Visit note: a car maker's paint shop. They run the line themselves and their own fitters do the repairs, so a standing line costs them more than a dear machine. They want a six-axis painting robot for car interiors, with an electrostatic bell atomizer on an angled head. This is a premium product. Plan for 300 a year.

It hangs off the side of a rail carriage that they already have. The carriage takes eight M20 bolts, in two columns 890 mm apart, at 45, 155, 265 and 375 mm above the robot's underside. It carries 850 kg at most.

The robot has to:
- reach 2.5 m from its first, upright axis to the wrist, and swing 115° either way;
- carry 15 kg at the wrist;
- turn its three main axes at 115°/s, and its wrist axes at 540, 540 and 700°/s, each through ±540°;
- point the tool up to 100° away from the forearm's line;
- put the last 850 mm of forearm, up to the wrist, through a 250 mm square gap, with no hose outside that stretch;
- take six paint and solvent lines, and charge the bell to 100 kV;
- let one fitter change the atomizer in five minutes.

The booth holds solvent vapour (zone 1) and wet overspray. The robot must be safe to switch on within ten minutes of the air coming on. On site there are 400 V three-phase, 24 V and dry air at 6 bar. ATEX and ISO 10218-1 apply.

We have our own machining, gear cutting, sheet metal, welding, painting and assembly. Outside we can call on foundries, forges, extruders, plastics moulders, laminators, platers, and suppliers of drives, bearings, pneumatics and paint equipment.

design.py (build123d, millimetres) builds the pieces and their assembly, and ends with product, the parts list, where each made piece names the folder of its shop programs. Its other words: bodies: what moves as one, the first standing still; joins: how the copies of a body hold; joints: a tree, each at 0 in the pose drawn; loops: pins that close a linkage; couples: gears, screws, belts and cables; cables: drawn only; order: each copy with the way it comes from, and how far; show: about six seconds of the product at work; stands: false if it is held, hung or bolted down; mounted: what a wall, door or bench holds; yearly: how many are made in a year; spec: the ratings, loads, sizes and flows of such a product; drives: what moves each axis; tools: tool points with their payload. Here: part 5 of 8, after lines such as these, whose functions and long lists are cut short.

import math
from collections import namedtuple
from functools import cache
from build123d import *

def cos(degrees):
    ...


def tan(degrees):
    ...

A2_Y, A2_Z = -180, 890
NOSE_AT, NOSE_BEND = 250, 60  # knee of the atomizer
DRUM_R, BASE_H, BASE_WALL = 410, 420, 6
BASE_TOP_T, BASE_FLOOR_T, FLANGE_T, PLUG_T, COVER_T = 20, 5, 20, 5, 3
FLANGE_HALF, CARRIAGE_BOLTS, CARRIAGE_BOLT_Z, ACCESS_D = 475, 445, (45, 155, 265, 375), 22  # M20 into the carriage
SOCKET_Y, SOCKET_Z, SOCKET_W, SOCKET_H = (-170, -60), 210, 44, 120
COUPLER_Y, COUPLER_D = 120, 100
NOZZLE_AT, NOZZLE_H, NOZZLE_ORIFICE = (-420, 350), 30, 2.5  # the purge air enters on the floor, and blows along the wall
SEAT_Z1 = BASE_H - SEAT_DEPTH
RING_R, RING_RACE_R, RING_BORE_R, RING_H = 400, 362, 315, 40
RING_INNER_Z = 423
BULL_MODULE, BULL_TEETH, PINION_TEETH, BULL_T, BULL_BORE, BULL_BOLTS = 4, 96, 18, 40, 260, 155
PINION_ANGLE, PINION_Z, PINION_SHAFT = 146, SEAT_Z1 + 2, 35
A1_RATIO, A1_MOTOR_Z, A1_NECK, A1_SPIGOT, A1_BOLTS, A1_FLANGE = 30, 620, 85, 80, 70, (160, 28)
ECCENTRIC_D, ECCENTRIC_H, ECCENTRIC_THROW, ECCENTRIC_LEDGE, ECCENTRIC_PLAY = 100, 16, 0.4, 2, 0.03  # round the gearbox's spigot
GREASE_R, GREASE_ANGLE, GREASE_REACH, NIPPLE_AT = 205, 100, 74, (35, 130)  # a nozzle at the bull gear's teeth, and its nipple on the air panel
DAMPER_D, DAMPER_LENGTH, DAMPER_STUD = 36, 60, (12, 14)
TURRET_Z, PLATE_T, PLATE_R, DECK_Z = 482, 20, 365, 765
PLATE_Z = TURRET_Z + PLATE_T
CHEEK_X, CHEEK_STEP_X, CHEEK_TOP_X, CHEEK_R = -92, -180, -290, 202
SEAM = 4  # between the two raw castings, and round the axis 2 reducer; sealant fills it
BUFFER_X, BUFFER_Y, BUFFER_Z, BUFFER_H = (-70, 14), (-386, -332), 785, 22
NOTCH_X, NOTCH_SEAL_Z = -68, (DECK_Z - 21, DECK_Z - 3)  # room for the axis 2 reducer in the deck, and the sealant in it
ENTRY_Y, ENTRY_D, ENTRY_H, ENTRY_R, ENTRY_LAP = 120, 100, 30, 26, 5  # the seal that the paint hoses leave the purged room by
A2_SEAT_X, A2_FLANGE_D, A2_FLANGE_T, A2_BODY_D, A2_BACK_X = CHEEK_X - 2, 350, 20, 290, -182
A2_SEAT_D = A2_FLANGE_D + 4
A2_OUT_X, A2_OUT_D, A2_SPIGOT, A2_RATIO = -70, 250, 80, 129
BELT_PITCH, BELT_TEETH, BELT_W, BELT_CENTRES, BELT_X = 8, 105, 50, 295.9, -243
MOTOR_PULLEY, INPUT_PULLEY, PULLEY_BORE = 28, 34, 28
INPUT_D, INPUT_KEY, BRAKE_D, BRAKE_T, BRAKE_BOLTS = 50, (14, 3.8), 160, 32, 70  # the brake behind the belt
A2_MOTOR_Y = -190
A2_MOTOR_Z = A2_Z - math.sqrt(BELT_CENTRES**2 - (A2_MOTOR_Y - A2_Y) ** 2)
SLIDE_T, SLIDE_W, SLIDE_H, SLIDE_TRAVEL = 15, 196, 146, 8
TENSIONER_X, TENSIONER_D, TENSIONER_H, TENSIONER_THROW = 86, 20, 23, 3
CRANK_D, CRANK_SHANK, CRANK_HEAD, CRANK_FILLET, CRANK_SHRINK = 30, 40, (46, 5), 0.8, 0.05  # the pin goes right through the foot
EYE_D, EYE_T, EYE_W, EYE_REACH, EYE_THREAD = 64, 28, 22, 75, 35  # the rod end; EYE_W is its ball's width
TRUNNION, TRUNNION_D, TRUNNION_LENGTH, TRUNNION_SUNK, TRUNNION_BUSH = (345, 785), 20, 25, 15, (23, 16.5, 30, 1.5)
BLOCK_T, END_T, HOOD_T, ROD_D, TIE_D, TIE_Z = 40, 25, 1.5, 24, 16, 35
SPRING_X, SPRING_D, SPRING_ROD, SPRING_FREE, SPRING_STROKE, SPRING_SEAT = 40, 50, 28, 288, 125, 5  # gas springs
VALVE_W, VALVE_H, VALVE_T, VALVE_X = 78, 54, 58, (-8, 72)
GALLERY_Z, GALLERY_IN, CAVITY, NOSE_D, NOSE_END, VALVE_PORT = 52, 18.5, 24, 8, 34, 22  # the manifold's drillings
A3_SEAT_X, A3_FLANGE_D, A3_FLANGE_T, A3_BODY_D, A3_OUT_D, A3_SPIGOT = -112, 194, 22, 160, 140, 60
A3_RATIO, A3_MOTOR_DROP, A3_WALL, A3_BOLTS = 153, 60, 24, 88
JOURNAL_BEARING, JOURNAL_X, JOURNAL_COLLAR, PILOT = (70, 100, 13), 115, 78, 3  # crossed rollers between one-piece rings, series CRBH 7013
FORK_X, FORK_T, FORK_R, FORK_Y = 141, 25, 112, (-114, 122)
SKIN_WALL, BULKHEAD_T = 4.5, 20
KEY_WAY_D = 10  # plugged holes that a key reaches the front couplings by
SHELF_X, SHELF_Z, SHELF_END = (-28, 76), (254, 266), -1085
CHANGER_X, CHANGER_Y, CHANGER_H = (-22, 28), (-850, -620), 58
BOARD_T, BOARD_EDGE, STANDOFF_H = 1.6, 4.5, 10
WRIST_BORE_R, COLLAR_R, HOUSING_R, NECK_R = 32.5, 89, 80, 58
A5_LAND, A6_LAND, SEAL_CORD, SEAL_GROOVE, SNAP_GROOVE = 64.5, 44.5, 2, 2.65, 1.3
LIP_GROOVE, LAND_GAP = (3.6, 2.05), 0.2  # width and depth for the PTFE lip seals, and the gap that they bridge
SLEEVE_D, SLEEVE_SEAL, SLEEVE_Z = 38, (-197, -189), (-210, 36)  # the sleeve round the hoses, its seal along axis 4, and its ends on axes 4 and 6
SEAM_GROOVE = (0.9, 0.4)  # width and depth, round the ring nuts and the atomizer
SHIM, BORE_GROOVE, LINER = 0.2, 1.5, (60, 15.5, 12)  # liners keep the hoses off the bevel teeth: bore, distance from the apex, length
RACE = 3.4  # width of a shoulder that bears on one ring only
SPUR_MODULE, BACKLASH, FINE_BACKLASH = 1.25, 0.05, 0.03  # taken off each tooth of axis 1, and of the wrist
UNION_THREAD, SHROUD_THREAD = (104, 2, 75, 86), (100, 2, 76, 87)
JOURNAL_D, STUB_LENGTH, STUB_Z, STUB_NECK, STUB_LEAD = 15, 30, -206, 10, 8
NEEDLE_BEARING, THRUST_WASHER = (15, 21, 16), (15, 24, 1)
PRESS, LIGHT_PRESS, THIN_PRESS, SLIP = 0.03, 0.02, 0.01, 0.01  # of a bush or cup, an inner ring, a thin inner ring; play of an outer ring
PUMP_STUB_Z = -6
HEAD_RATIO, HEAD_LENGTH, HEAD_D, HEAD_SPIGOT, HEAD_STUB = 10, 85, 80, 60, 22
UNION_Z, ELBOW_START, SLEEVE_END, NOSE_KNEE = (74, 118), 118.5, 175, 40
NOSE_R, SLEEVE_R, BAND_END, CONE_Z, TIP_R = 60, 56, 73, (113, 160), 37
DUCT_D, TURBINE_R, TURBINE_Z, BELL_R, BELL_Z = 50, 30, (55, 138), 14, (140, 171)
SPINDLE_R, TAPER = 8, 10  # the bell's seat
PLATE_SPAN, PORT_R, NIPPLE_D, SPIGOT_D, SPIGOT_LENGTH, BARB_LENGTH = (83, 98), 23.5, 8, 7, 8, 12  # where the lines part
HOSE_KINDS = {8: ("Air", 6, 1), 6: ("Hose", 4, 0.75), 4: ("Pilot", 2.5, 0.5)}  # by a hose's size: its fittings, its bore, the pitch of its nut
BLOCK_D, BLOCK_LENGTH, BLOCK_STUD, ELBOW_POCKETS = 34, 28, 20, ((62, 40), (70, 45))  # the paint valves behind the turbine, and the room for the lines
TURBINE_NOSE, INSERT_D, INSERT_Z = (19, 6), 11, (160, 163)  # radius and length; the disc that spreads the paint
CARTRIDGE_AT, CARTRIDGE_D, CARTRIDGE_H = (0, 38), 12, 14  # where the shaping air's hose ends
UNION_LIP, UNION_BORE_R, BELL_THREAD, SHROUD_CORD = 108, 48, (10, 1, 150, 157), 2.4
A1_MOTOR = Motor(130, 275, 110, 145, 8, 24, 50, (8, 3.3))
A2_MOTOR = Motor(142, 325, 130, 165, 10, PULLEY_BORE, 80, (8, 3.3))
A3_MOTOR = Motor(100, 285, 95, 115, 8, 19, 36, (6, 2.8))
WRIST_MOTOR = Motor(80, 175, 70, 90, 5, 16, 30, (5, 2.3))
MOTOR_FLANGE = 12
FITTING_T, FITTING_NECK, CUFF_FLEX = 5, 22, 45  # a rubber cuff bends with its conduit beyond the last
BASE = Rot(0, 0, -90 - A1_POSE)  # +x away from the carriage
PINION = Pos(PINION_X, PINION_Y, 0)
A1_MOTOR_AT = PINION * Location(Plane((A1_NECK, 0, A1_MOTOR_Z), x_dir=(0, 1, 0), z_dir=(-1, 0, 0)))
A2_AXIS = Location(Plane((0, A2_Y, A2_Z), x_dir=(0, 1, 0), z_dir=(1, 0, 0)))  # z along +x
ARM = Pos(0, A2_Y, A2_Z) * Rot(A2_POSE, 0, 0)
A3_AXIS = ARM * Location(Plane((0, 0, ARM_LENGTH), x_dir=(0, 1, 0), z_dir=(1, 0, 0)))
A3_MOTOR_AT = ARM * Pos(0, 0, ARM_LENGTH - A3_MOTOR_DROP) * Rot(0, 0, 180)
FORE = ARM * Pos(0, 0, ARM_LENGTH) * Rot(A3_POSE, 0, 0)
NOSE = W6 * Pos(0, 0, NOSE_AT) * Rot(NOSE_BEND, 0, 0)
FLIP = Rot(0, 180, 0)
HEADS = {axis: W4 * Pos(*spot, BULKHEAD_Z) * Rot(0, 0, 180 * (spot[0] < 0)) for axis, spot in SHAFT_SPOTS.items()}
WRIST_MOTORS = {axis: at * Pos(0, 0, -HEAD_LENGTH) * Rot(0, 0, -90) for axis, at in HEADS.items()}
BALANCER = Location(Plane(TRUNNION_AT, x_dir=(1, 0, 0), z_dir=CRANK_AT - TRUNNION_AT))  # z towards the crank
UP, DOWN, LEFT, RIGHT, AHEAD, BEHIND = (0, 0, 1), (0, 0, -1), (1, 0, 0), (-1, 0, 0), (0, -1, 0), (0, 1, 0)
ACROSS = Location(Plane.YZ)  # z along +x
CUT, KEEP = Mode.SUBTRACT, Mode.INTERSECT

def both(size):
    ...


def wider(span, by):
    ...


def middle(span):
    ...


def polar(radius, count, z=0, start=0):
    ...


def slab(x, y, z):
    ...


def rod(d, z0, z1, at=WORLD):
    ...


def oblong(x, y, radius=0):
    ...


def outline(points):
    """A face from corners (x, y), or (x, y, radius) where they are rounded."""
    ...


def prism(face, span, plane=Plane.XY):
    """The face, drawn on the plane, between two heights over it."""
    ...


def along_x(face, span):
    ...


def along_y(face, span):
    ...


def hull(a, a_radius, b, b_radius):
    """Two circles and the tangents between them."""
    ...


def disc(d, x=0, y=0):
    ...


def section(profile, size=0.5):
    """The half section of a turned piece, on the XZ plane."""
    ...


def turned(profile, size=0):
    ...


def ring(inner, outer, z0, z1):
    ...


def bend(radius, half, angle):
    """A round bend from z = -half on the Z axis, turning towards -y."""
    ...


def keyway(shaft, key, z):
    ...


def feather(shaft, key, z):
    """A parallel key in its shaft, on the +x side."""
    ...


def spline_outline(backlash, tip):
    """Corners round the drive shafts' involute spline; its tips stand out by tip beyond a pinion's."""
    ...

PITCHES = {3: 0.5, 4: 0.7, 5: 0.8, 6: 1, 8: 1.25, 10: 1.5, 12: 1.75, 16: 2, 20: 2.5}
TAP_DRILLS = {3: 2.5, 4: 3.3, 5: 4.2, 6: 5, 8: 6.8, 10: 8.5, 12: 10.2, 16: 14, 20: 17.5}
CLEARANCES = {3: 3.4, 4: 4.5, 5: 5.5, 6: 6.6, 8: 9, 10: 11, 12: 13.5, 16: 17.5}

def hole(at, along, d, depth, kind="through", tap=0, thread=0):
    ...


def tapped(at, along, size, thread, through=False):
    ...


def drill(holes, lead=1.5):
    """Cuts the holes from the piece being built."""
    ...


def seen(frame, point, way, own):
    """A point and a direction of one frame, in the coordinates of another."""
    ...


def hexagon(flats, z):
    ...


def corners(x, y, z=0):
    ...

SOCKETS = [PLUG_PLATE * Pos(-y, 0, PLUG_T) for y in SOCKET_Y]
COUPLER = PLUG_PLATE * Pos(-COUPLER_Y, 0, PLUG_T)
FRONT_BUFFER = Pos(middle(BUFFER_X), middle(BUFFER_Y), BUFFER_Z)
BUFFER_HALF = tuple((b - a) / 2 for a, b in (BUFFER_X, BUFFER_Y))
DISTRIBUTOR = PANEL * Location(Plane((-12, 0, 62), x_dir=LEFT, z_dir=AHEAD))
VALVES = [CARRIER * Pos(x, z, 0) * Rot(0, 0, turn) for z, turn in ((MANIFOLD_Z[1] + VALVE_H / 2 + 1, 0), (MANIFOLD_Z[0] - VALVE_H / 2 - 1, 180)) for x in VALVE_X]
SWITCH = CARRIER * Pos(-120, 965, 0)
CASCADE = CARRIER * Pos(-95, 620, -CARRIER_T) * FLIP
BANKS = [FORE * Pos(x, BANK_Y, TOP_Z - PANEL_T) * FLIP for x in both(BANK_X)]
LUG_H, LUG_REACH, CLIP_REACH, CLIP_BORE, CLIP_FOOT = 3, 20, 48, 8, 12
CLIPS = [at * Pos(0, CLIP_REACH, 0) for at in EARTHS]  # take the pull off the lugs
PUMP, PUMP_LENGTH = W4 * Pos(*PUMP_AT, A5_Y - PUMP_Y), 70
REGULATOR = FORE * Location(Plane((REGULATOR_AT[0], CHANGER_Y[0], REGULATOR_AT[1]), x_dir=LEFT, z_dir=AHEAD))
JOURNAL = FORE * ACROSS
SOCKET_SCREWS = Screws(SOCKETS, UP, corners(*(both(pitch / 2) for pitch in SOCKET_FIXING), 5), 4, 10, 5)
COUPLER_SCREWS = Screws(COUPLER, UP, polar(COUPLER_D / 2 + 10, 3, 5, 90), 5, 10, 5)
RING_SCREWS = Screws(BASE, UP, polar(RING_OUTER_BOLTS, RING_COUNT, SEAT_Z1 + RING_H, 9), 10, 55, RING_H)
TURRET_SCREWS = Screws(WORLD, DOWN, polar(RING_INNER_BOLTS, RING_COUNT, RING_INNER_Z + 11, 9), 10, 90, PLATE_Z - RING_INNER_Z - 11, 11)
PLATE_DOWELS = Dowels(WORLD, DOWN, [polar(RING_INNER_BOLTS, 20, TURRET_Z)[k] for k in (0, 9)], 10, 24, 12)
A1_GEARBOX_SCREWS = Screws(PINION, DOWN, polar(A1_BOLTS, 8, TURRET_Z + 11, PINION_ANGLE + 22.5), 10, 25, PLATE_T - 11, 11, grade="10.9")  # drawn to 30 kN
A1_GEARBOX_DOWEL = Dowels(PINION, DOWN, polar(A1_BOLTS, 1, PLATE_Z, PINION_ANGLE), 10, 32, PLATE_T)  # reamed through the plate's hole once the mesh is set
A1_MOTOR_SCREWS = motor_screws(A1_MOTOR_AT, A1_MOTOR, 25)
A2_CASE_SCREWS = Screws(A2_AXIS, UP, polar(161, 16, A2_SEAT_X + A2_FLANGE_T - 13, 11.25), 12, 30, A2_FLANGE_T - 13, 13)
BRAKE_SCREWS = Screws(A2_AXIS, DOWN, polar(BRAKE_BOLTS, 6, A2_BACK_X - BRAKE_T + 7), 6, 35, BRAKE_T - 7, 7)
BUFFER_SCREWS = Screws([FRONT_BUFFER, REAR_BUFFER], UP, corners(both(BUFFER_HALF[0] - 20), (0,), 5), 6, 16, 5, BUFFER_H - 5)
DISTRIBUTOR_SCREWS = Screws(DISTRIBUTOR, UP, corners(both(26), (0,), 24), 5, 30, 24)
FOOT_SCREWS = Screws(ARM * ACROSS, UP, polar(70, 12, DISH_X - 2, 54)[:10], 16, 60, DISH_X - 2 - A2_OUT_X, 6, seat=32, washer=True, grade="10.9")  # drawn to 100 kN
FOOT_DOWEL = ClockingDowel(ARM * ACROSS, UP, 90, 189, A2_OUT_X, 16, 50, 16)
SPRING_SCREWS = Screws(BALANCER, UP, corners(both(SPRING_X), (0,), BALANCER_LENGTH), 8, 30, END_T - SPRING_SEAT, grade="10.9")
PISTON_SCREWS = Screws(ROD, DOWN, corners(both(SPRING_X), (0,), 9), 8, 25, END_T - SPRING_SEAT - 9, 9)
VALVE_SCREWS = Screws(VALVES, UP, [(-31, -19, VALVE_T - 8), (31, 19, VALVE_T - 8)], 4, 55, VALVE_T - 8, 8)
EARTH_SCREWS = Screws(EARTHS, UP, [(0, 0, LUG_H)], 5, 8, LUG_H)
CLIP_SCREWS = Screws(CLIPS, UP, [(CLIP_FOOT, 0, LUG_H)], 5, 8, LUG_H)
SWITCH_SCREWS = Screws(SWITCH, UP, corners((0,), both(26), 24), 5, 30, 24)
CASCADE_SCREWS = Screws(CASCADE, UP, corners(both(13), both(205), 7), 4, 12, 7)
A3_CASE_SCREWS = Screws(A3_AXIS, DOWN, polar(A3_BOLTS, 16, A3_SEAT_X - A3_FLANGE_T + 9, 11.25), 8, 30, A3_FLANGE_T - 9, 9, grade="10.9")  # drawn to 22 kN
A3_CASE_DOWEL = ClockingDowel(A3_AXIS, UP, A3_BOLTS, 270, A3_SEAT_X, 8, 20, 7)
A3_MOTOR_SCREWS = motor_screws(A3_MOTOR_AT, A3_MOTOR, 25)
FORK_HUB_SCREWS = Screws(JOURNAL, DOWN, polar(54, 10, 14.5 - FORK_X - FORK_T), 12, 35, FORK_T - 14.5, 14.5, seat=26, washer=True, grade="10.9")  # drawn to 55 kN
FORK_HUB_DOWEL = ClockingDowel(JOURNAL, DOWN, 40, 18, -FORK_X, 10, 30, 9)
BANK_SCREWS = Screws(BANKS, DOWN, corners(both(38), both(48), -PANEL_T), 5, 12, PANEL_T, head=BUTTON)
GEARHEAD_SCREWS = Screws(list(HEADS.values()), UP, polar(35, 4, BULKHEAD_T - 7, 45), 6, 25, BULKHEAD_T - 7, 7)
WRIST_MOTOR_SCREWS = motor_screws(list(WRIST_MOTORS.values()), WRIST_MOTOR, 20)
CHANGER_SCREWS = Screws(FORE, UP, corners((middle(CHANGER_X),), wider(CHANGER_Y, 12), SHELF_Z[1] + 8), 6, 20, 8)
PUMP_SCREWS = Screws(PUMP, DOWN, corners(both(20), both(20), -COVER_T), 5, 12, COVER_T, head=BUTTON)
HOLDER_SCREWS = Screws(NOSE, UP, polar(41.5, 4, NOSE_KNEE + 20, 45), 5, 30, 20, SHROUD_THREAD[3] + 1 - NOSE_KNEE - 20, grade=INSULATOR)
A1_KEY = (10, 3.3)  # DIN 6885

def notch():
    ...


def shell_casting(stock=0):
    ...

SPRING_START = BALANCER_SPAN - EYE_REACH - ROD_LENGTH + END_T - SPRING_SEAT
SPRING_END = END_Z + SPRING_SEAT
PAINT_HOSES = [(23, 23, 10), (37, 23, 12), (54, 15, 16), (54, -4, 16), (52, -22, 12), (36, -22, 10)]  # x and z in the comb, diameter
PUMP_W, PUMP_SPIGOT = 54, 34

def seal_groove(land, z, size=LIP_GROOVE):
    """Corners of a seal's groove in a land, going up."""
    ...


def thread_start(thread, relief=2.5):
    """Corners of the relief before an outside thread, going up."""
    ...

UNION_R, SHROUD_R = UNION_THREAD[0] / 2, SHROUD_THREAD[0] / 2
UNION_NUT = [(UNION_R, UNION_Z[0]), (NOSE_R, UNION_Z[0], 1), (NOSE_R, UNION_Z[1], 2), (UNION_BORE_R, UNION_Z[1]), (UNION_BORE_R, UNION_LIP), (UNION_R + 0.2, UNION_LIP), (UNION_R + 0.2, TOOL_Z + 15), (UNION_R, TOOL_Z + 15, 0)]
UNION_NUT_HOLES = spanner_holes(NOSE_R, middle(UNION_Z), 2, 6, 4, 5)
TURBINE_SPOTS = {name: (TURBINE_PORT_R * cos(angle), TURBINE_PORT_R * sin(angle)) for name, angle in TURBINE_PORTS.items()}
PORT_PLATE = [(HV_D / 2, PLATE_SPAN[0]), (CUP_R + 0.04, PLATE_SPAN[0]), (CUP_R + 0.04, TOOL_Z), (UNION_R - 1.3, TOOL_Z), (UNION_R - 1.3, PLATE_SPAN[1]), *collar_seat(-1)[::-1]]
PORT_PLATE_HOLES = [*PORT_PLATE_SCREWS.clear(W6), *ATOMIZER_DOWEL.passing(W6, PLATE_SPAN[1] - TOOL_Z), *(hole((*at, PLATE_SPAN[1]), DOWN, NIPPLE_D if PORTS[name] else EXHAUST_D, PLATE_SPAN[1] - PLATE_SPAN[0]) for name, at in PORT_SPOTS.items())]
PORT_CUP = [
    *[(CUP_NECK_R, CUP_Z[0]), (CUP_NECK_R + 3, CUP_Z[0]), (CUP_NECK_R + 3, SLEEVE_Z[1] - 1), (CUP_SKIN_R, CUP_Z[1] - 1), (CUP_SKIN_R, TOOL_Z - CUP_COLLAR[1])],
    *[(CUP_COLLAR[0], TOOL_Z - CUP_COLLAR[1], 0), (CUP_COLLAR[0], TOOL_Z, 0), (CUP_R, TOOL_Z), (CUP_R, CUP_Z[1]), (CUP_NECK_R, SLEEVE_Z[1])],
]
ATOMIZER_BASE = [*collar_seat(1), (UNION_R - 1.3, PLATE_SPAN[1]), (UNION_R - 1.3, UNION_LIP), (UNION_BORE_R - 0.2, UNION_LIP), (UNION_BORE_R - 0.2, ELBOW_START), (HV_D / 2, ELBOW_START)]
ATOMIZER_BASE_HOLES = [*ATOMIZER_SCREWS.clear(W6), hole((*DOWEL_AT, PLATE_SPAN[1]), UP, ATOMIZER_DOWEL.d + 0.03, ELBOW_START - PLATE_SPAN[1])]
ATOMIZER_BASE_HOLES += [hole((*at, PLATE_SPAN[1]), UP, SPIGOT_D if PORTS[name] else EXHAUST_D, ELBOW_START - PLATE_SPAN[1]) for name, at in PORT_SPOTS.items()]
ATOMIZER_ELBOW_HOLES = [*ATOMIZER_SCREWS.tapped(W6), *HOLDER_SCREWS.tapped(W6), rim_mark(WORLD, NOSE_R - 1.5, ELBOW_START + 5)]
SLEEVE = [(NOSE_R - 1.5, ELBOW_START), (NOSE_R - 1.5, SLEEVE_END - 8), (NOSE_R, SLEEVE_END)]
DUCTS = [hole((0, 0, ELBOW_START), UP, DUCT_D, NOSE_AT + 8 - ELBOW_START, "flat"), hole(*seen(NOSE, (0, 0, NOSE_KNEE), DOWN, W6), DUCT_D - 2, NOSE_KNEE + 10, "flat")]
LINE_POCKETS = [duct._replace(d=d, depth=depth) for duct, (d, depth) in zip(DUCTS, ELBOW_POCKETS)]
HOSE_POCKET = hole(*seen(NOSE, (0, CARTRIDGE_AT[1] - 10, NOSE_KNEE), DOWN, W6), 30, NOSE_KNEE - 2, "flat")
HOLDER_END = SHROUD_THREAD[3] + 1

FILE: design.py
HOLDER = [
    *[(TAP_DRILLS[BLOCK_STUD] / 2, NOSE_KNEE), (NOSE_R, NOSE_KNEE), (NOSE_R, BAND_END, 2), *thread_start(SHROUD_THREAD, SHROUD_THREAD[2] - BAND_END), (SHROUD_R, HOLDER_END, 1)],
    *[(TURBINE_R + 0.03, HOLDER_END), (TURBINE_R + 0.03, TURBINE_Z[0]), (TAP_DRILLS[BLOCK_STUD] / 2, TURBINE_Z[0])],
]
HOLDER_HOLES = [*HOLDER_SCREWS.clear(NOSE), *(hole((*CARTRIDGE_AT, NOSE_KNEE), UP, *size) for size in ((CARTRIDGE_D, CARTRIDGE_H, "flat"), (6, HOLDER_END - NOSE_KNEE)))]
HOLDER_HOLES += [hole((*at, NOSE_KNEE), UP, NIPPLE_D, TURBINE_Z[0] - NOSE_KNEE) for at in TURBINE_SPOTS.values()]
HOLDER_HOLES.append(tapped((0, 0, NOSE_KNEE), UP, BLOCK_STUD, TURBINE_Z[0] - NOSE_KNEE, True))
BLOCK_THREAD = (BLOCK_STUD, PITCHES[BLOCK_STUD], NOSE_KNEE, TURBINE_Z[0])
SHROUD = [
    *[(SHROUD_R, SHROUD_THREAD[2] + 0.5), (SHROUD_R + 0.3, SHROUD_THREAD[2] + 0.2), (SHROUD_R + 0.3, BAND_END + 0.2), (SLEEVE_R, BAND_END + 0.2), (SLEEVE_R, CONE_Z[0]), (TIP_R, CONE_Z[1]), (BELL_R + 2, CONE_Z[1]), (BELL_R + 2, TURBINE_Z[1]), (TURBINE_R + 4, TURBINE_Z[1])],
    *[(SHROUD_R - 4, CONE_Z[0] - 3), (SHROUD_R - 4, HOLDER_END + 6), (SHROUD_R + 0.2, HOLDER_END + 6), (SHROUD_R + 0.2, HOLDER_END + 2), (SHROUD_R, HOLDER_END + 2, 0)],
]
SHROUD_HOLES = [hole(at, DOWN, 2, CONE_Z[1] - TURBINE_Z[1]) for at in polar(TURBINE_NOSE[0] + 2.5, 16, CONE_Z[1])]  # shaping air, from the room round the turbine
BELL_SHANK = BELL_THREAD[0] / 2


def taper_r(z):
    """The spindle's taper, which centres the bell; the thread only draws it home."""
    return SPINDLE_R - (z - TURBINE_Z[1] - 0.5) * tan(TAPER)


# The bell is balanced with its insert in, to G 0.4, by a light cut on its hub.
BELL_STEP = BELL_THREAD[2] + 0.3
BELL = [(BELL_SHANK, BELL_STEP, 0), (taper_r(BELL_STEP), BELL_STEP), (taper_r(BELL_Z[0]), BELL_Z[0]), (SPINDLE_R + 2, BELL_Z[0]), (SPINDLE_R + 2, BELL_Z[1] - 11), (BELL_R, BELL_Z[1] - 6), (BELL_R, BELL_Z[1], 0), (BELL_R - 0.6, BELL_Z[1], 0)]
BELL += [(INSERT_D / 2, INSERT_Z[1]), (INSERT_D / 2, INSERT_Z[0]), (BELL_SHANK, INSERT_Z[0], 0)]
INSERT = ring(0, INSERT_D / 2 + LIGHT_PRESS, *INSERT_Z)
INSERT_HOLES = [hole(at, DOWN, 1.5, INSERT_Z[1] - INSERT_Z[0]) for at in polar(3.6, 6, INSERT_Z[1])]


def make_union_nut():
    with BuildPart() as nut:
        revolve(section(UNION_NUT), Axis.Z)
        drill(UNION_NUT_HOLES)
    return nut.part


def make_port_plate():
    with BuildPart() as plate:
        revolve(section(PORT_PLATE), Axis.Z)
        drill(PORT_PLATE_HOLES)
    return plate.part


def make_port_cup():
    with BuildPart() as cup:
        revolve(section(PORT_CUP), Axis.Z)
    return cup.part


def make_atomizer_base():
    with BuildPart() as base:
        revolve(section(ATOMIZER_BASE), Axis.Z)
        drill(ATOMIZER_BASE_HOLES)
    return base.part


def make_atomizer_elbow():
    with BuildPart() as elbow:
        revolve(section([(0, ELBOW_START), *SLEEVE, (NOSE_R, NOSE_AT - NOSE_KNEE), (0, NOSE_AT - NOSE_KNEE)], 0), Axis.Z)
        add(Pos(0, 0, NOSE_AT) * bend(NOSE_R, NOSE_KNEE, NOSE_BEND))
        revolve(section(ring(NOSE_R - SEAM_GROOVE[1], NOSE_R + 1, SLEEVE_END, SLEEVE_END + SEAM_GROOVE[0]), 0), Axis.Z, mode=CUT)
        for duct in (*DUCTS, *LINE_POCKETS, HOSE_POCKET):
            drill([duct])
        drill(ATOMIZER_ELBOW_HOLES)
    return elbow.part


def make_turbine_holder():
    with BuildPart() as holder:
        revolve(section(HOLDER), Axis.Z)
        drill(HOLDER_HOLES)
    return holder.part


def make_shroud():
    with BuildPart() as shroud:
        revolve(section(SHROUD), Axis.Z)
        drill(SHROUD_HOLES)
    return shroud.part


def make_bell_cup():
    with BuildPart() as bell:
        revolve(section(BELL), Axis.Z)
    return bell.part


def make_bell_insert():
    with BuildPart() as insert:
        revolve(section(INSERT, 0.3), Axis.Z)
        drill(INSERT_HOLES)
    return insert.part


# ================================================================ bought units; their insides are left out
def one(*solids, less=(), holes=()):
    """A bought part from plain solids."""
    with BuildPart() as part:
        for solid in solids:
            add(solid)
        for solid in less:
            add(solid, mode=CUT)
        drill(holes)
    return part.part


def square(size, z, radius=4):
    return prism(oblong(both(size / 2), both(size / 2), radius), z)


def octagon(flats, z):
    return prism(outline([p[:2] for p in polar(flats / 2 / cos(22.5), 8, 0, 22.5)]), z)


def races(d, outer, width, z=0, inner_z=None, inner_width=None):
    """Outer and inner ring of a bearing; the inner one carries the row of rollers."""
    mean, centre, row = (d + outer) / 4, z + width / 2, min(width / 4, (outer - d) / 8)
    low = z if inner_z is None else inner_z
    high = low + (inner_width or width)
    inside = [(d / 2, low), (mean - 0.3, low, 0), (mean - 0.3, centre - row - 0.3), (mean + row, centre), (mean - 0.3, centre + row + 0.3), (mean - 0.3, high, 0), (d / 2, high)]
    outside = [(mean + 0.3, z, 0), (outer / 2, z), (outer / 2, z + width), (mean + 0.3, z + width, 0), (mean + 0.3, centre + row - 0.25, 0), (mean + row + 0.05, centre), (mean + 0.3, centre - row + 0.25, 0)]
    return turned(outside, 0.5), turned([(r, h, *more) if r != mean + row else (r, h, 0) for r, h, *more in inside], 0.5)


@cache
def make_bearing_ring(size, inner):
    return one(races(*size)[inner])


def make_slewing_ring(inner):
    rings = races(2 * RING_BORE_R, 2 * RING_R + 18, RING_H, SEAT_Z1, RING_INNER_Z, TURRET_Z - RING_INNER_Z)
    if inner:
        fixed, free = PLATE_DOWELS.slipped()  # a round hole, and a slot that points at it
        slot = prism(SlotOverall(free.d + 2, free.d).face(), (0, free.depth), Plane(free.at, x_dir=fixed.at - free.at, z_dir=free.along))
        return one(rings[1], less=[slot], holes=[*TURRET_SCREWS.clear(depth=TURRET_SCREWS.grip - PLATE_T), fixed])
    return one(rings[0] & turned(ring(0, RING_R, SEAT_Z1, SEAT_Z1 + RING_H), 1), holes=RING_SCREWS.clear(BASE))


def make_damper():
    stud, reach = DAMPER_STUD
    return one(turned([(0, -reach), (stud / 2, -reach, 1), (stud / 2, 0), (DAMPER_D / 2, 0), (DAMPER_D / 2, DAMPER_LENGTH, 2), (0, DAMPER_LENGTH)]))


def make_floor_plug():
    r = ACCESS_D / 2
    return one(turned([(0, -2), (r + 2.5, -2), (r + 2.5, 0), (r, 0), (r, BASE_FLOOR_T), (r + 0.8, BASE_FLOOR_T), (r - 1, BASE_FLOOR_T + 3), (r - 2.5, BASE_FLOOR_T + 3), (r - 2.5, 0), (0, 0)]))


def make_socket():
    flange = prism(oblong(both(SOCKET_W / 2), both(SOCKET_H / 2 + 10), 4), (0, 5))
    hood = prism(oblong(both(SOCKET_W / 2 - 5), both(SOCKET_H / 2 - 5), 4), (-20, 30))
    return one(flange, hood, less=[prism(oblong(both(SOCKET_W / 2 - 8), both(SOCKET_H / 2 - 8), 2), (12, 30))], holes=SOCKET_SCREWS.clear(SOCKETS[0], [0]))


def make_coupler():
    body = turned([(0, -20), (COUPLER_D / 2 - 6, -20), (COUPLER_D / 2 - 6, 0), (COUPLER_D / 2 + 17, 0), (COUPLER_D / 2 + 17, 5), (COUPLER_D / 2, 5), (COUPLER_D / 2, 45), (0, 45)], 1)
    return one(body, less=[rod(12, -20, 45, Pos(at)) for at in [(0, 0, 0), *polar(28, 8)]], holes=COUPLER_SCREWS.clear(COUPLER))


def motor_ends(motor):
    """Where the stator and the brake end."""
    return -round(0.66 * motor.length), -round(0.86 * motor.length)


def motor_key(motor):
    return feather(motor.shaft, motor.key, (6, motor.reach - 3))

@cache
def make_stator(motor):
    end, _ = motor_ends(motor)
    holes = [hole(at, UP, CLEARANCES[motor.bolt], MOTOR_FLANGE) for at in polar(motor.circle / 2, 4, -MOTOR_FLANGE, 45)]
    body = [square(motor.frame, (-MOTOR_FLANGE, 0)), octagon(motor.frame - 2, (end, -MOTOR_FLANGE)), rod(motor.spigot - 0.04, 0, 3)]
    return one(*body, less=[rod(motor.frame / 2 + 1, end + 15, -25), rod(motor.shaft + 0.06, end, 3)], holes=holes)


@cache
def make_rotor(motor):
    end, _ = motor_ends(motor)
    return one(turned(ring(0, motor.shaft / 2 - 0.01, 8 - motor.length, motor.reach), 0.5), rod(motor.frame / 2, end + 15.05, -25.05), motor_key(motor))


@cache
def make_brake(motor):
    start, end = motor_ends(motor)
    return one(octagon(motor.frame - 4, (end, start)), less=[rod(motor.shaft + 0.5, end, start)])


PLUG_LENGTH, PURGE_LENGTH = 22, 14


@cache
def make_resolver(motor):
    _, start = motor_ends(motor)
    plug = rod(26, -motor.length - PLUG_LENGTH, -motor.length, Pos(0, motor.frame / 5, 0))
    purge = rod(12, -motor.length - PURGE_LENGTH, -motor.length, Pos(0, -motor.frame / 5, 0))
    return one(turned(ring(0, 0.45 * motor.frame, -motor.length, start), 2), plug, purge, less=[rod(motor.shaft + 0.5, 6 - motor.length, start)])


def input_hub(motor, d, length):
    """A gearbox's input, keyed on the motor's shaft."""
    return one(rod(d, 4.05, length), rod(d + 8, 10, 20), less=[rod(motor.shaft, 0, motor.reach + 1), keyway(motor.shaft, motor.key, (0, motor.reach + 1))])


def input_room(motor, d, length, at):
    return [rod(motor.spigot, 0, 4, at), rod(d + 0.1, 0, length + 0.1, at), rod(d + 8.5, 9.95, 20.05, at)]


A1_INPUT, A1_HUB, A1_CORE = PINION.inverse() * A1_MOTOR_AT, (44, A1_NECK - 26), 50


def make_axis_1_gearbox():
    body = [turned(ring(0, (A1_SPIGOT - ECCENTRIC_PLAY) / 2, PLATE_Z - ECCENTRIC_H, PLATE_Z + 2), 1), rod(A1_FLANGE[0], PLATE_Z, PLATE_Z + A1_FLANGE[1]), rod(128, PLATE_Z, A1_MOTOR_Z), square(136, wider((A1_MOTOR_Z,) * 2, 68), 12), A1_INPUT * square(A1_MOTOR.frame, (0, 30))]
    rooms = [rod(A1_CORE + 0.1, TURRET_Z, A1_MOTOR_Z + 40.1), rod(A1_CORE + 30.5, PLATE_Z + 29.95, PLATE_Z + 50.05), *input_room(A1_MOTOR, A1_HUB[0], A1_NECK - 10, A1_INPUT)]
    return one(*body, less=rooms, holes=A1_GEARBOX_HOLES + A1_GEARBOX_DOWEL.pressed(PINION))


A1_GEARBOX_HOLES = A1_GEARBOX_SCREWS.tapped(PINION) + A1_MOTOR_SCREWS.tapped(PINION)


def make_axis_1_output():
    top = PINION_Z + BULL_T
    shaft = turned([(0, PINION_Z), (PINION_SHAFT / 2 + PRESS, PINION_Z, 1), (PINION_SHAFT / 2 + PRESS, top), (A1_CORE / 2, top), (A1_CORE / 2, A1_MOTOR_Z + 40), (0, A1_MOTOR_Z + 40)], 0.5)
    return one(shaft, rod(A1_CORE + 30, PLATE_Z + 30, PLATE_Z + 50), feather(PINION_SHAFT, A1_KEY, (PINION_Z + 3, top - 3)))


def make_axis_1_input():
    return input_hub(A1_MOTOR, *A1_HUB)


A2_CORE_X = A2_BACK_X + 30


def a2_output_profile(play=0):
    r = A2_OUT_D / 2 + play
    return [(0, A2_CORE_X - play), (r, A2_CORE_X - play), (r, -130 - play), (r + 8, -130 - play), (r + 8, -110 + play), (r, -110 + play), (r, A2_OUT_X), (0, A2_OUT_X)]


A2_REDUCER_HOLES = BRAKE_SCREWS.tapped(A2_AXIS)


def a2_case():
    return turned([(0, A2_BACK_X), (A2_BODY_D / 2 - 0.03, A2_BACK_X, 3), (A2_BODY_D / 2 - 0.03, A2_SEAT_X), (A2_FLANGE_D / 2, A2_SEAT_X), (A2_FLANGE_D / 2, A2_SEAT_X + A2_FLANGE_T), (0, A2_SEAT_X + A2_FLANGE_T)], 1)


def make_axis_2_reducer():
    rooms = [turned(a2_output_profile(0.05)), rod(INPUT_D + 0.1, A2_BACK_X, A2_CORE_X), rod(60.5, A2_BACK_X + 9.95, A2_BACK_X + 20.05)]
    return one(a2_case(), less=rooms, holes=A2_REDUCER_HOLES + A2_CASE_SCREWS.clear(A2_AXIS))


def make_turret_seal():
    """One bead from the plate up the seam, along the deck and round the reducer's flange."""
    seam = [Solid.extrude(face, (-SEAM, 0, 0)) for face in shell_casting().faces().filter_by(Plane.YZ).group_by(Axis.X)[0]]
    band = slab((A2_SEAT_X, NOTCH_X), both(DRUM_R), NOTCH_SEAL_Z)
    return one(((notch() + rod(A2_SEAT_D, A2_SEAT_X, CHEEK_X, A2_AXIS)) & band) - A2_AXIS * a2_case(), *seam)


ENTRY_SPOTS = [polar(ENTRY_R, len(PAINT_HOSES), 0, 150)[-k][:2] for k in range(len(PAINT_HOSES))]


def make_hose_entry():
    """Drawn as its screws spread it, into the deck's cast hole."""
    ways = [rod(d, -ENTRY_H, 0, Pos(*at)) for at, (_, _, d) in zip(ENTRY_SPOTS, PAINT_HOSES)]
    return one(turned(ring(0, ENTRY_D / 2 + 3, -ENTRY_H, 0), 2), less=ways)


def make_purge_nozzle():
    ways = [rod(8.2, NOZZLE_H - 12, NOZZLE_H), rod(6, 9, NOZZLE_H), rod(NOZZLE_ORIFICE, 0, 9, Pos(0, 0, 12) * ACROSS)]
    return one(rod(10, -BASE_FLOOR_T, 0), hexagon(17, (0, 7)), rod(16, 7, NOZZLE_H), less=ways)


def make_grease_nozzle():
    outlets = [rod(2, -4, 0, Pos(0, 0, up - GREASE_REACH) * ACROSS) for up in (4, 14, 24)]
    return one(rod(6, -GREASE_REACH, 0), rod(10, -12, 0), hexagon(14, (0, 7)), rod(12, 7, 20), less=[rod(3, 2 - GREASE_REACH, 20), rod(6.2, 8, 20), *outlets])


def make_grease_nipple():
    head = turned([(0, 5), (2.4, 5), (2.4, 9), (3.25, 11), (3.25, 13), (2, 16), (0, 16)])  # DIN 71412 A
    return one(rod(10, -20, 0), hexagon(13, (0, 5)), head, less=[rod(2, -20, 14), rod(6.2, -20, -8)])


A2_OUTPUT_AT = ARM * ACROSS
A2_OUTPUT_HOLES = FOOT_SCREWS.tapped(A2_OUTPUT_AT) + FOOT_DOWEL.bonded(A2_OUTPUT_AT)


def make_axis_2_output():
    return one(turned(a2_output_profile()), turned(ring(0, A2_SPIGOT / 2 - 0.02, A2_OUT_X - 1, A2_OUT_X + 6), 1), less=[rod(INPUT_D + 0.5, A2_CORE_X, A2_CORE_X + 41)], holes=A2_OUTPUT_HOLES)


PULLEY_X, BRAKE_X = wider((BELT_X, BELT_X), BELT_W / 2 + 2), (A2_BACK_X - BRAKE_T, A2_BACK_X)


def make_axis_2_input():
    keys = [feather(PULLEY_BORE, A2_MOTOR.key, wider(PULLEY_X, -3)), feather(INPUT_D, INPUT_KEY, wider(BRAKE_X, -5))]
    return one(rod(PULLEY_BORE - 0.02, *PULLEY_X), rod(INPUT_D, PULLEY_X[1], A2_CORE_X + 40), rod(60, A2_BACK_X + 10, A2_BACK_X + 20), *keys)


def brake_disc(play=0):
    return [rod(INPUT_D + 16 + 2 * play, *wider(BRAKE_X, 4 * play - 2)), rod(2 * (BRAKE_BOLTS - 10 + play), *wider(BRAKE_X, play / 10 - 11))]


def make_input_brake():
    return one(turned(ring(0, BRAKE_D / 2, *BRAKE_X), 1), less=brake_disc(0.5), holes=BRAKE_SCREWS.clear(A2_AXIS))


def make_input_brake_disc():
    return one(*brake_disc(), less=[rod(INPUT_D + 0.02, *BRAKE_X), keyway(INPUT_D, INPUT_KEY, BRAKE_X)])


def make_tensioner():
    return one(rod(TENSIONER_D, 0, SLIDE_T + 0.5), hexagon(TENSIONER_D - 1, (SLIDE_T + 0.5, TENSIONER_H)), less=[rod(8.2, 0, TENSIONER_H, Pos(TENSIONER_THROW, 0, 0))])


SPRING_TUBE = SPRING_FREE - SPRING_STROKE
SPRINGS = [BALANCER * Pos(x, 0, SPRING_END) * FLIP for x in both(SPRING_X)]
SPRING_RODS = [BALANCER * Pos(x, 0, SPRING_START) for x in both(SPRING_X)]
SPRING_HOLES, SPRING_ROD_HOLES = SPRING_SCREWS.tapped(SPRINGS[0], deep=11)[:1], PISTON_SCREWS.tapped(SPRING_RODS[0])[:1]


def make_gas_spring():
    return one(turned(ring(0, SPRING_D / 2, 0, SPRING_TUBE), 1), less=[rod(SPRING_ROD + 0.06, 17, SPRING_TUBE)], holes=SPRING_HOLES)


def make_gas_spring_rod():
    return one(turned(ring(0, SPRING_ROD / 2, 0, SPRING_STROKE + 16), 1), holes=SPRING_ROD_HOLES)


def pulley_radius(teeth):
    return teeth * BELT_PITCH / math.tau - 0.686  # HTD 8M


SET_SCREW = (6, 12)  # opposite the key, down a groove


def pulley_holes(teeth):
    return [tapped((-pulley_radius(teeth), 0, 0), LEFT, SET_SCREW[0], pulley_radius(teeth) - PULLEY_BORE / 2, True)]


def make_set_screw():
    d, length = SET_SCREW
    return one(turned([(0, -length), (d / 2, -length, 0.6), (d / 2, 0), (0, 0)]), less=[hexagon(d / 2, (-4.7, 0))])


def make_pulley(teeth, flange):
    """Only the reducer's pulley has flanges; the belt slides onto the motor's from its end."""
    r, half, bore = pulley_radius(teeth), BELT_W / 2 + 2, PULLEY_BORE
    flanges = [turned(ring(bore / 2, r + flange, *z)) for z in ((-half, 1.5 - half), (half - 1.5, half)) if flange]
    grooves = Compound([rod(5.4, *both(half - 1.5 * bool(flange)), Pos(at)) for at in polar(r - 0.7, teeth)])
    return one(turned(ring(bore / 2, r, -half, half)), *flanges, less=[grooves, keyway(bore, A2_MOTOR.key, both(half))], holes=pulley_holes(teeth))


def make_belt():
    # its back and tension cords only; the teeth lie in the pulleys' grooves
    inner, outer = (hull((A2_MOTOR_Y, A2_MOTOR_Z), pulley_radius(MOTOR_PULLEY) + t, (A2_Y, A2_Z), pulley_radius(INPUT_PULLEY) + t) for t in (0, 2.24))
    return one(along_x(outer - inner, wider((BELT_X, BELT_X), BELT_W / 2)))


def make_buffer():
    return one(prism(oblong(*map(both, BUFFER_HALF), 3), (0, BUFFER_H)), holes=BUFFER_SCREWS.clear(FRONT_BUFFER, [0]))


DISTRIBUTOR_PORTS, DISTRIBUTOR_INLET = (-28, -14, 0, 14, 28), (44, -10, 12)


def make_distributor():
    ports = [along_y(disc(13, x, 12), (0, 30)) for x in DISTRIBUTOR_PORTS] + [along_x(disc(16, *DISTRIBUTOR_INLET[1:]), (0, DISTRIBUTOR_INLET[0]))]
    return one(prism(oblong(both(36), both(19), 3), (0, 24)), *ports, holes=DISTRIBUTOR_SCREWS.clear(DISTRIBUTOR))


@cache
def make_fitting(fitting, screws):
    corners_used = corners(both(fitting.pitch / 2), both(fitting.pitch / 2), FITTING_T)
    holes = [hole(at, DOWN, CLEARANCES[screws.size], FITTING_T) for at in (corners_used if screws.each == 4 else corners_used[::3])]
    return one(square(fitting.flange, (0, FITTING_T), 7), rod(fitting.neck, 0, FITTING_NECK + 8), less=[rod(fitting.bore, 0, FITTING_NECK + 8)], holes=holes)


@cache
def make_cuff(fitting):
    neck, hose, top = fitting.neck / 2, fitting.conduit / 2, FITTING_NECK + 8
    return one(turned([(neck, FITTING_NECK), (fitting.cuff / 2, FITTING_NECK, 1.5), (fitting.cuff / 2, fitting.length, 2), (hose + 0.3, fitting.length), (hose + 0.3, top), (neck, top)]))


BALL_D, BALL_SEAT = 40.7, (47, 18)  # ISO 12240-1, series E, bore 30


def make_rod_end():
    neck, shank = -EYE_D / 2 - 12, 34
    body = [rod(EYE_D, *both(EYE_T / 2), ACROSS), rod(shank, -EYE_REACH, neck), rod(shank, neck, -EYE_D / 3) & slab(both(EYE_T / 2), both(shank), (neck, 0))]
    sides = [rod(BALL_SEAT[0], *sorted((side * BALL_SEAT[1] / 2, side * EYE_T)), ACROSS) for side in (-1, 1)]
    return one(*body, less=[ACROSS * Solid.make_sphere(BALL_D / 2 + 0.02), *sides, rod(ROD_D, -EYE_REACH, EYE_THREAD - EYE_REACH)])


def make_rod_end_ball():
    return one(Solid.make_sphere(BALL_D / 2) & turned(ring(CRANK_D / 2, BALL_D, *both(EYE_W / 2)), 0.6))


def make_shoulder_screw(d, length, thread, reach):
    """ISO 7379; z = 0 where the shoulder seats."""
    head, high = 1.5 * d, 0.7 * d
    body = turned([(0, -reach), (thread / 2, -reach, 1), (thread / 2, 0), (d / 2 - 0.02, 0), (d / 2 - 0.02, length), (head / 2, length), (head / 2, length + high, 1.5), (0, length + high)])
    return one(body, less=[hexagon(d // 2, (length + high / 2, length + high))])


def make_trunnion_bush():
    outer, length, flange, thick = TRUNNION_BUSH
    return one(turned([(TRUNNION_D / 2, thick - length), (outer / 2 + PRESS, thick - length, 0.5), (outer / 2 + PRESS, 0), (flange / 2, 0), (flange / 2, thick), (TRUNNION_D / 2, thick)]))


def make_sleeve(d, outer, length):
    return one(turned(ring(d / 2, outer / 2, 0, length), 0.3))


A3_INPUT, A3_HUB, A3_CORE = A3_AXIS.inverse() * A3_MOTOR_AT, (34, A3_MOTOR_DROP - 16), 30
A3_REDUCER_HOLES = A3_MOTOR_SCREWS.tapped(A3_AXIS)
A3_OUTPUT_HOLES = FORK_HUB_SCREWS.tapped(JOURNAL) + FORK_HUB_DOWEL.bonded(JOURNAL)


def a3_output_profile(play=0):
    r, core = A3_OUT_D / 2 + play, A3_CORE / 2 + play
    return [(0, -FORK_X), (r, -FORK_X), (r, -108 - play), (r + 4, -108 - play), (r + 4, -98 + play), (r, -98 + play), (r, -80 + play), (core, -80 + play), (core, 25 + play), (0, 25 + play)]


def make_axis_3_reducer():
    body, face = A3_BODY_D / 2 - 0.03, A3_SEAT_X - A3_FLANGE_T
    case = turned([(0, face), (A3_FLANGE_D / 2, face), (A3_FLANGE_D / 2, A3_SEAT_X), (body, A3_SEAT_X), (body, -55, 2), (0, -55)], 1)
    elbow = [rod(100, -56, 50), A3_INPUT * square(A3_MOTOR.frame, (0, A3_MOTOR_DROP))]
    return one(case, *elbow, less=[turned(a3_output_profile(0.05)), *input_room(A3_MOTOR, A3_HUB[0], A3_MOTOR_DROP - 5, A3_INPUT)], holes=A3_REDUCER_HOLES + A3_CASE_SCREWS.clear(A3_AXIS) + A3_CASE_DOWEL.pressed(A3_AXIS))


def make_axis_3_output():
    return one(turned(a3_output_profile()), turned(ring(0, A3_SPIGOT / 2 - 0.02, 0.5 - FORK_X - PILOT, 1 - FORK_X), 0.5), holes=A3_OUTPUT_HOLES)


def make_axis_3_input():
    return input_hub(A3_MOTOR, *A3_HUB)


def make_valve():
    body = prism(oblong(both(VALVE_W / 2), both(VALVE_H / 2), 7), (0, VALVE_T))
    plug = along_y(disc(16, 0, 30), (0, VALVE_H / 2 + 14))
    ports = [along_y(disc(13, x, 30), (0, VALVE_H / 2 + 10)) for x in both(VALVE_PORT)]
    return one(body, plug, *ports, prism(oblong(both(22), both(18), 2), (0, VALVE_T + 2)), holes=VALVE_SCREWS.clear(VALVES[0], [0]))


def make_solenoid():
    return one(turned([(0, -NOSE_END), (NOSE_D / 2, -NOSE_END), (NOSE_D / 2, -12), (6, -12), (6, 0), (15, 0), (15, 48), (0, 48)], 1))


def make_solenoid_cap():
    return one(turned(ring(0, 18, 48, 70), 3))


def make_push_in():
    return one(rod(10, -8, 0), hexagon(14, (0, 7)), rod(13, 7, 20), less=[rod(6, -8, 8), rod(8.2, 8, 20)])


def make_gallery_plug():
    return one(turned(ring(0, 5, -9, 0), 0.5), less=[hexagon(5, (-5, 0))])


def make_cartridge():
    return one(rod(CARTRIDGE_D + 0.08, 0, CARTRIDGE_H), less=[rod(8.2, 0, CARTRIDGE_H - 2), rod(6, 0, CARTRIDGE_H)])


def make_earth_lug():
    return one(prism(hull((0, 0), 5, (0, 10), 2.5), (0, LUG_H)), along_y(disc(5, 0, 2.5), (9, LUG_REACH)), less=[rod(5.3, 0, LUG_H)])


def make_cable_clip():
    r = CLIP_BORE / 2 + 1.5
    band = [along_y(disc(2 * r, 0, r), both(6)), slab((0, CLIP_FOOT + 6), both(6), (0, LUG_H))]
    return one(*band, less=[along_y(disc(CLIP_BORE, 0, r), both(6))], holes=CLIP_SCREWS.clear(CLIPS[0], [0]))


def make_pressure_switch():
    return one(prism(oblong(both(15), both(34), 3), (0, 24)), along_y(disc(14, 0, 12), (0, 52)), holes=SWITCH_SCREWS.clear(SWITCH))


def make_cascade():
    return one(prism(oblong(both(22), both(215), 8), (0, CASCADE_SCREWS.grip)), along_y(oblong(both(28), (0, 62), 14), both(190)), holes=CASCADE_SCREWS.clear(CASCADE))


STANDOFF_HOLES = [tapped((0, 0, STANDOFF_H), DOWN, 3, 6)]


def make_standoff():
    return one(hexagon(5.5, (0, STANDOFF_H)), rod(3, -6, 0), holes=STANDOFF_HOLES)


BANK_HOLES = BANK_SCREWS.tapped(BANKS[0], [0])


def make_valve_bank():
    valves = [slab(both(34), (y - 5.5, y + 5.5), (20, 60)) for y in range(-42, 43, 12)]
    return one(slab(both(45), both(55), (0, 24)), *valves, holes=BANK_HOLES)


CHANGER_PORTS = [(middle(CHANGER_X) + x, y) for y in range(CHANGER_Y[0] + 25, CHANGER_Y[1], 36) for x in (-12, 12)]


CHANGER_HOLES = [*EARTH_SCREWS.tapped(FORE, [4]), tapped(*seen(REGULATOR, (0, 0, 0), DOWN, FORE), 10, 12)]


def make_colour_changer():
    floor, top = SHELF_Z[1], SHELF_Z[1] + CHANGER_H
    heads = [turned([(0, top - 1), (10, top - 1), (10, top + 16), (5, top + 16), (5, top + 28), (0, top + 28)], 1).moved(Pos(x, y, 0)) for x, y in CHANGER_PORTS]
    unions = [along_x(disc(13, y, floor + 22), (0, CHANGER_X[1] + 16)) for _, y in CHANGER_PORTS[::2]]
    return one(prism(oblong(CHANGER_X, CHANGER_Y, 3), (floor, top)), prism(oblong(wider(CHANGER_X, -12), wider(CHANGER_Y, 20), 3), (floor, floor + 8)), *heads, *unions, holes=CHANGER_HOLES + CHANGER_SCREWS.clear(FORE))


PUMP_HOLES = PUMP_SCREWS.tapped(PUMP) + EARTH_SCREWS.tapped(PUMP, [5])


def splined(z):
    return prism(outline(spline_outline(FINE_BACKLASH, 0)), z)


def make_pump():
    return one(square(PUMP_W, (0, PUMP_LENGTH), 5), rod(PUMP_SPIGOT, -COVER_T, 0), less=[rod(18.06, -COVER_T, 40.05), rod(32.2, 19.95, 40.05)], holes=PUMP_HOLES)


def make_pump_gear():
    stub = PUMP_STUB_Z
    return one(splined((stub - STUB_LENGTH, stub)), rod(18, stub, 20), rod(32, 20, 40))


HEAD_INPUT, HEAD_HUB = HEADS[8].inverse() * WRIST_MOTORS[8], (28, 40)
GEARHEAD_HOLES = GEARHEAD_SCREWS.tapped(HEADS[8], [3]) + WRIST_MOTOR_SCREWS.tapped(HEADS[8], [3])


def gearhead_output_profile(play=0):
    start = HEAD_HUB[1] - HEAD_LENGTH + 1
    return [(0, start - play), (25 + play, start - play), (25 + play, -20 + play), (10 + play, -20 + play), (10 + play, HEAD_STUB), (0, HEAD_STUB)]


@cache
def make_gearhead():
    body = [rod(HEAD_D, -HEAD_LENGTH, 0), square(HEAD_D, (-HEAD_LENGTH, 16 - HEAD_LENGTH)), turned(ring(0, HEAD_SPIGOT / 2 - 0.02, -1, 10), 0.5)]
    return one(*body, less=[turned(gearhead_output_profile(0.05)), *input_room(WRIST_MOTOR, HEAD_HUB[0], HEAD_HUB[1] + 2, HEAD_INPUT)], holes=GEARHEAD_HOLES)


@cache
def make_gearhead_output():
    return one(turned(gearhead_output_profile()), splined((HEAD_STUB, HEAD_STUB + STUB_LENGTH)))


@cache
def make_gearhead_input():
    return input_hub(WRIST_MOTOR, *HEAD_HUB)


def make_needle_cup():
    d, outer, width = NEEDLE_BEARING
    lip, race = d / 2 + 1, outer / 2 - 0.8
    return one(turned([(lip, 0), (outer / 2, 0, 0.4), (outer / 2, width, 0.4), (lip, width), (lip, width - 1), (race, width - 1), (race, 1), (lip, 1)]))


def make_needle_cage():
    d, outer, width = NEEDLE_BEARING
    return one(turned(ring(d / 2, outer / 2 - 0.82, 1.03, width - 1.03)))


def make_snap_ring(groove, outer, thick):
    """An open ring that lies under z = 0."""
    return one(turned(ring(groove / 2, outer / 2, -thick, 0)), less=[slab((0, outer), both(1), (-thick, 0))])


def make_bore_ring(bore):
    """An open ring that lies over z = 0, in a bore's groove."""
    return one(turned(ring(bore / 2 - 2, bore / 2 + 1.2, 0, 1.2)), less=[slab((0, bore), both(1), (0, 1.2))])


def make_shim(bore):
    return one(turned(ring(bore / 2 - RACE, bore / 2 - 0.1, -SHIM, 0)))


def make_seal(land):
    return one(Solid.make_torus(land - 0.65, SEAL_CORD / 2))


def make_lip_seal(land):
    """A PTFE jacket, open towards the weather, as its spring spreads it between the groove's floor and the bore."""
    floor, bore, half = land - LIP_GROOVE[1] - 0.02, land + LAND_GAP + 0.02, LIP_GROOVE[0] / 2 - 0.2
    outside = [(floor, half), (floor, half - 0.8), (floor + 0.2, -half), (bore - 0.2, -half), (bore, half - 0.8), (bore, half)]
    return one(turned([*outside, (bore - 0.5, half), (bore - 0.7, 1 - half), (floor + 0.7, 1 - half), (floor + 0.5, half)]))


def make_sleeve_seal():
    (back, front), outer, lip = SLEEVE_SEAL, WRIST_BORE_R + 0.15, SLEEVE_D / 2
    return one(turned([(lip + 1, back), (outer, back, 0.5), (outer, front), (outer - 2, front), (outer - 2, back + 2), (lip + 3, back + 2), (lip + 3, front - 1), (lip + 1, front - 1), (lip, front - 2.5)]))


def make_key_plug():
    return one(turned(ring(0, KEY_WAY_D / 2 + 0.3, 0.5, SKIN_WALL), 0.5), less=[rod(KEY_WAY_D - 4, 2, SKIN_WALL)])


TURBINE_SEAL_Z = (TURBINE_Z[0] + 12, TURBINE_Z[0] + 26)


def make_turbine():
    (back, front), (nose, length) = TURBINE_Z, TURBINE_NOSE
    grooves = [corner for z in TURBINE_SEAL_Z for corner in seal_groove(TURBINE_R, z, (SEAL_GROOVE, 1.5))]
    body = turned([(1, back - 8), (2, back - 8), (2, back), (TURBINE_R, back, 1), *grooves, (TURBINE_R, front - length, 1), (nose, front - length), (nose, front), (2, front), (2, INSERT_Z[0] - 1.5), (1, INSERT_Z[0] - 1.5)])
    ports = [rod(d, back, back + depth, Pos(*at)) for name, at in TURBINE_SPOTS.items() if name != "100 kV" for d, depth in ((SPIGOT_D, SPIGOT_LENGTH + 0.5), (4, 15))]
    return one(body, less=[*ports, turned(ring(2, SPINDLE_R + 0.03, back + 1.8, front)), turned(ring(2, 22.15, back + 9.95, back + 20.05))])


def make_turbine_shaft():
    start, (_, _, neck, end) = TURBINE_Z[0], BELL_THREAD
    wheel = [(SPINDLE_R, start + 2), (SPINDLE_R, start + 10), (22, start + 10), (22, start + 20), (SPINDLE_R, start + 20)]
    return one(turned([(2.5, start + 2), *wheel, (SPINDLE_R, TURBINE_Z[1] + 0.5), (taper_r(neck), neck), (BELL_SHANK, neck), (BELL_SHANK, end), (2.5, end)]))


def make_shroud_seal():
    return one(Solid.make_torus(SHROUD_R - 0.65, SHROUD_CORD / 2))


NIPPLE_LENGTH = PLATE_SPAN[1] - PLATE_SPAN[0]


TAIL_THREAD, NUT_SPAN = (-7, -2), (-BARB_LENGTH - 2, -2.5)


def hose_tail(d):
    """Corners of a fitting under z = 0, going up: the beaded stub in a hose of that size, the nut's thread, and a collar; and its bore."""
    stub, (start, end), collar = HOSE_KINDS[d][1] / 2, TAIL_THREAD, max(d + 3, NIPPLE_D + 1.5) / 2
    bore = max(stub - 0.75, 0.75)
    bead = [(bore, -BARB_LENGTH), (stub - 0.2, -BARB_LENGTH), (stub + 0.3, 2 - BARB_LENGTH), (stub, 2.5 - BARB_LENGTH), (stub, start)]
    return [*bead, (d / 2 + 1, start), (d / 2 + 1, end), (collar, end), (collar, 0)], bore


@cache
def make_nipple(d):
    """Pressed into a plate; its spigot plugs into the next piece."""
    (tail, bore), body, spigot, end = hose_tail(d), NIPPLE_D / 2 + 0.04, SPIGOT_D / 2 - 0.02, NIPPLE_LENGTH + SPIGOT_LENGTH
    return one(turned([*tail, (body, 0), (body, NIPPLE_LENGTH), (spigot, NIPPLE_LENGTH), (spigot, end, 0.5), (bore, end)]))
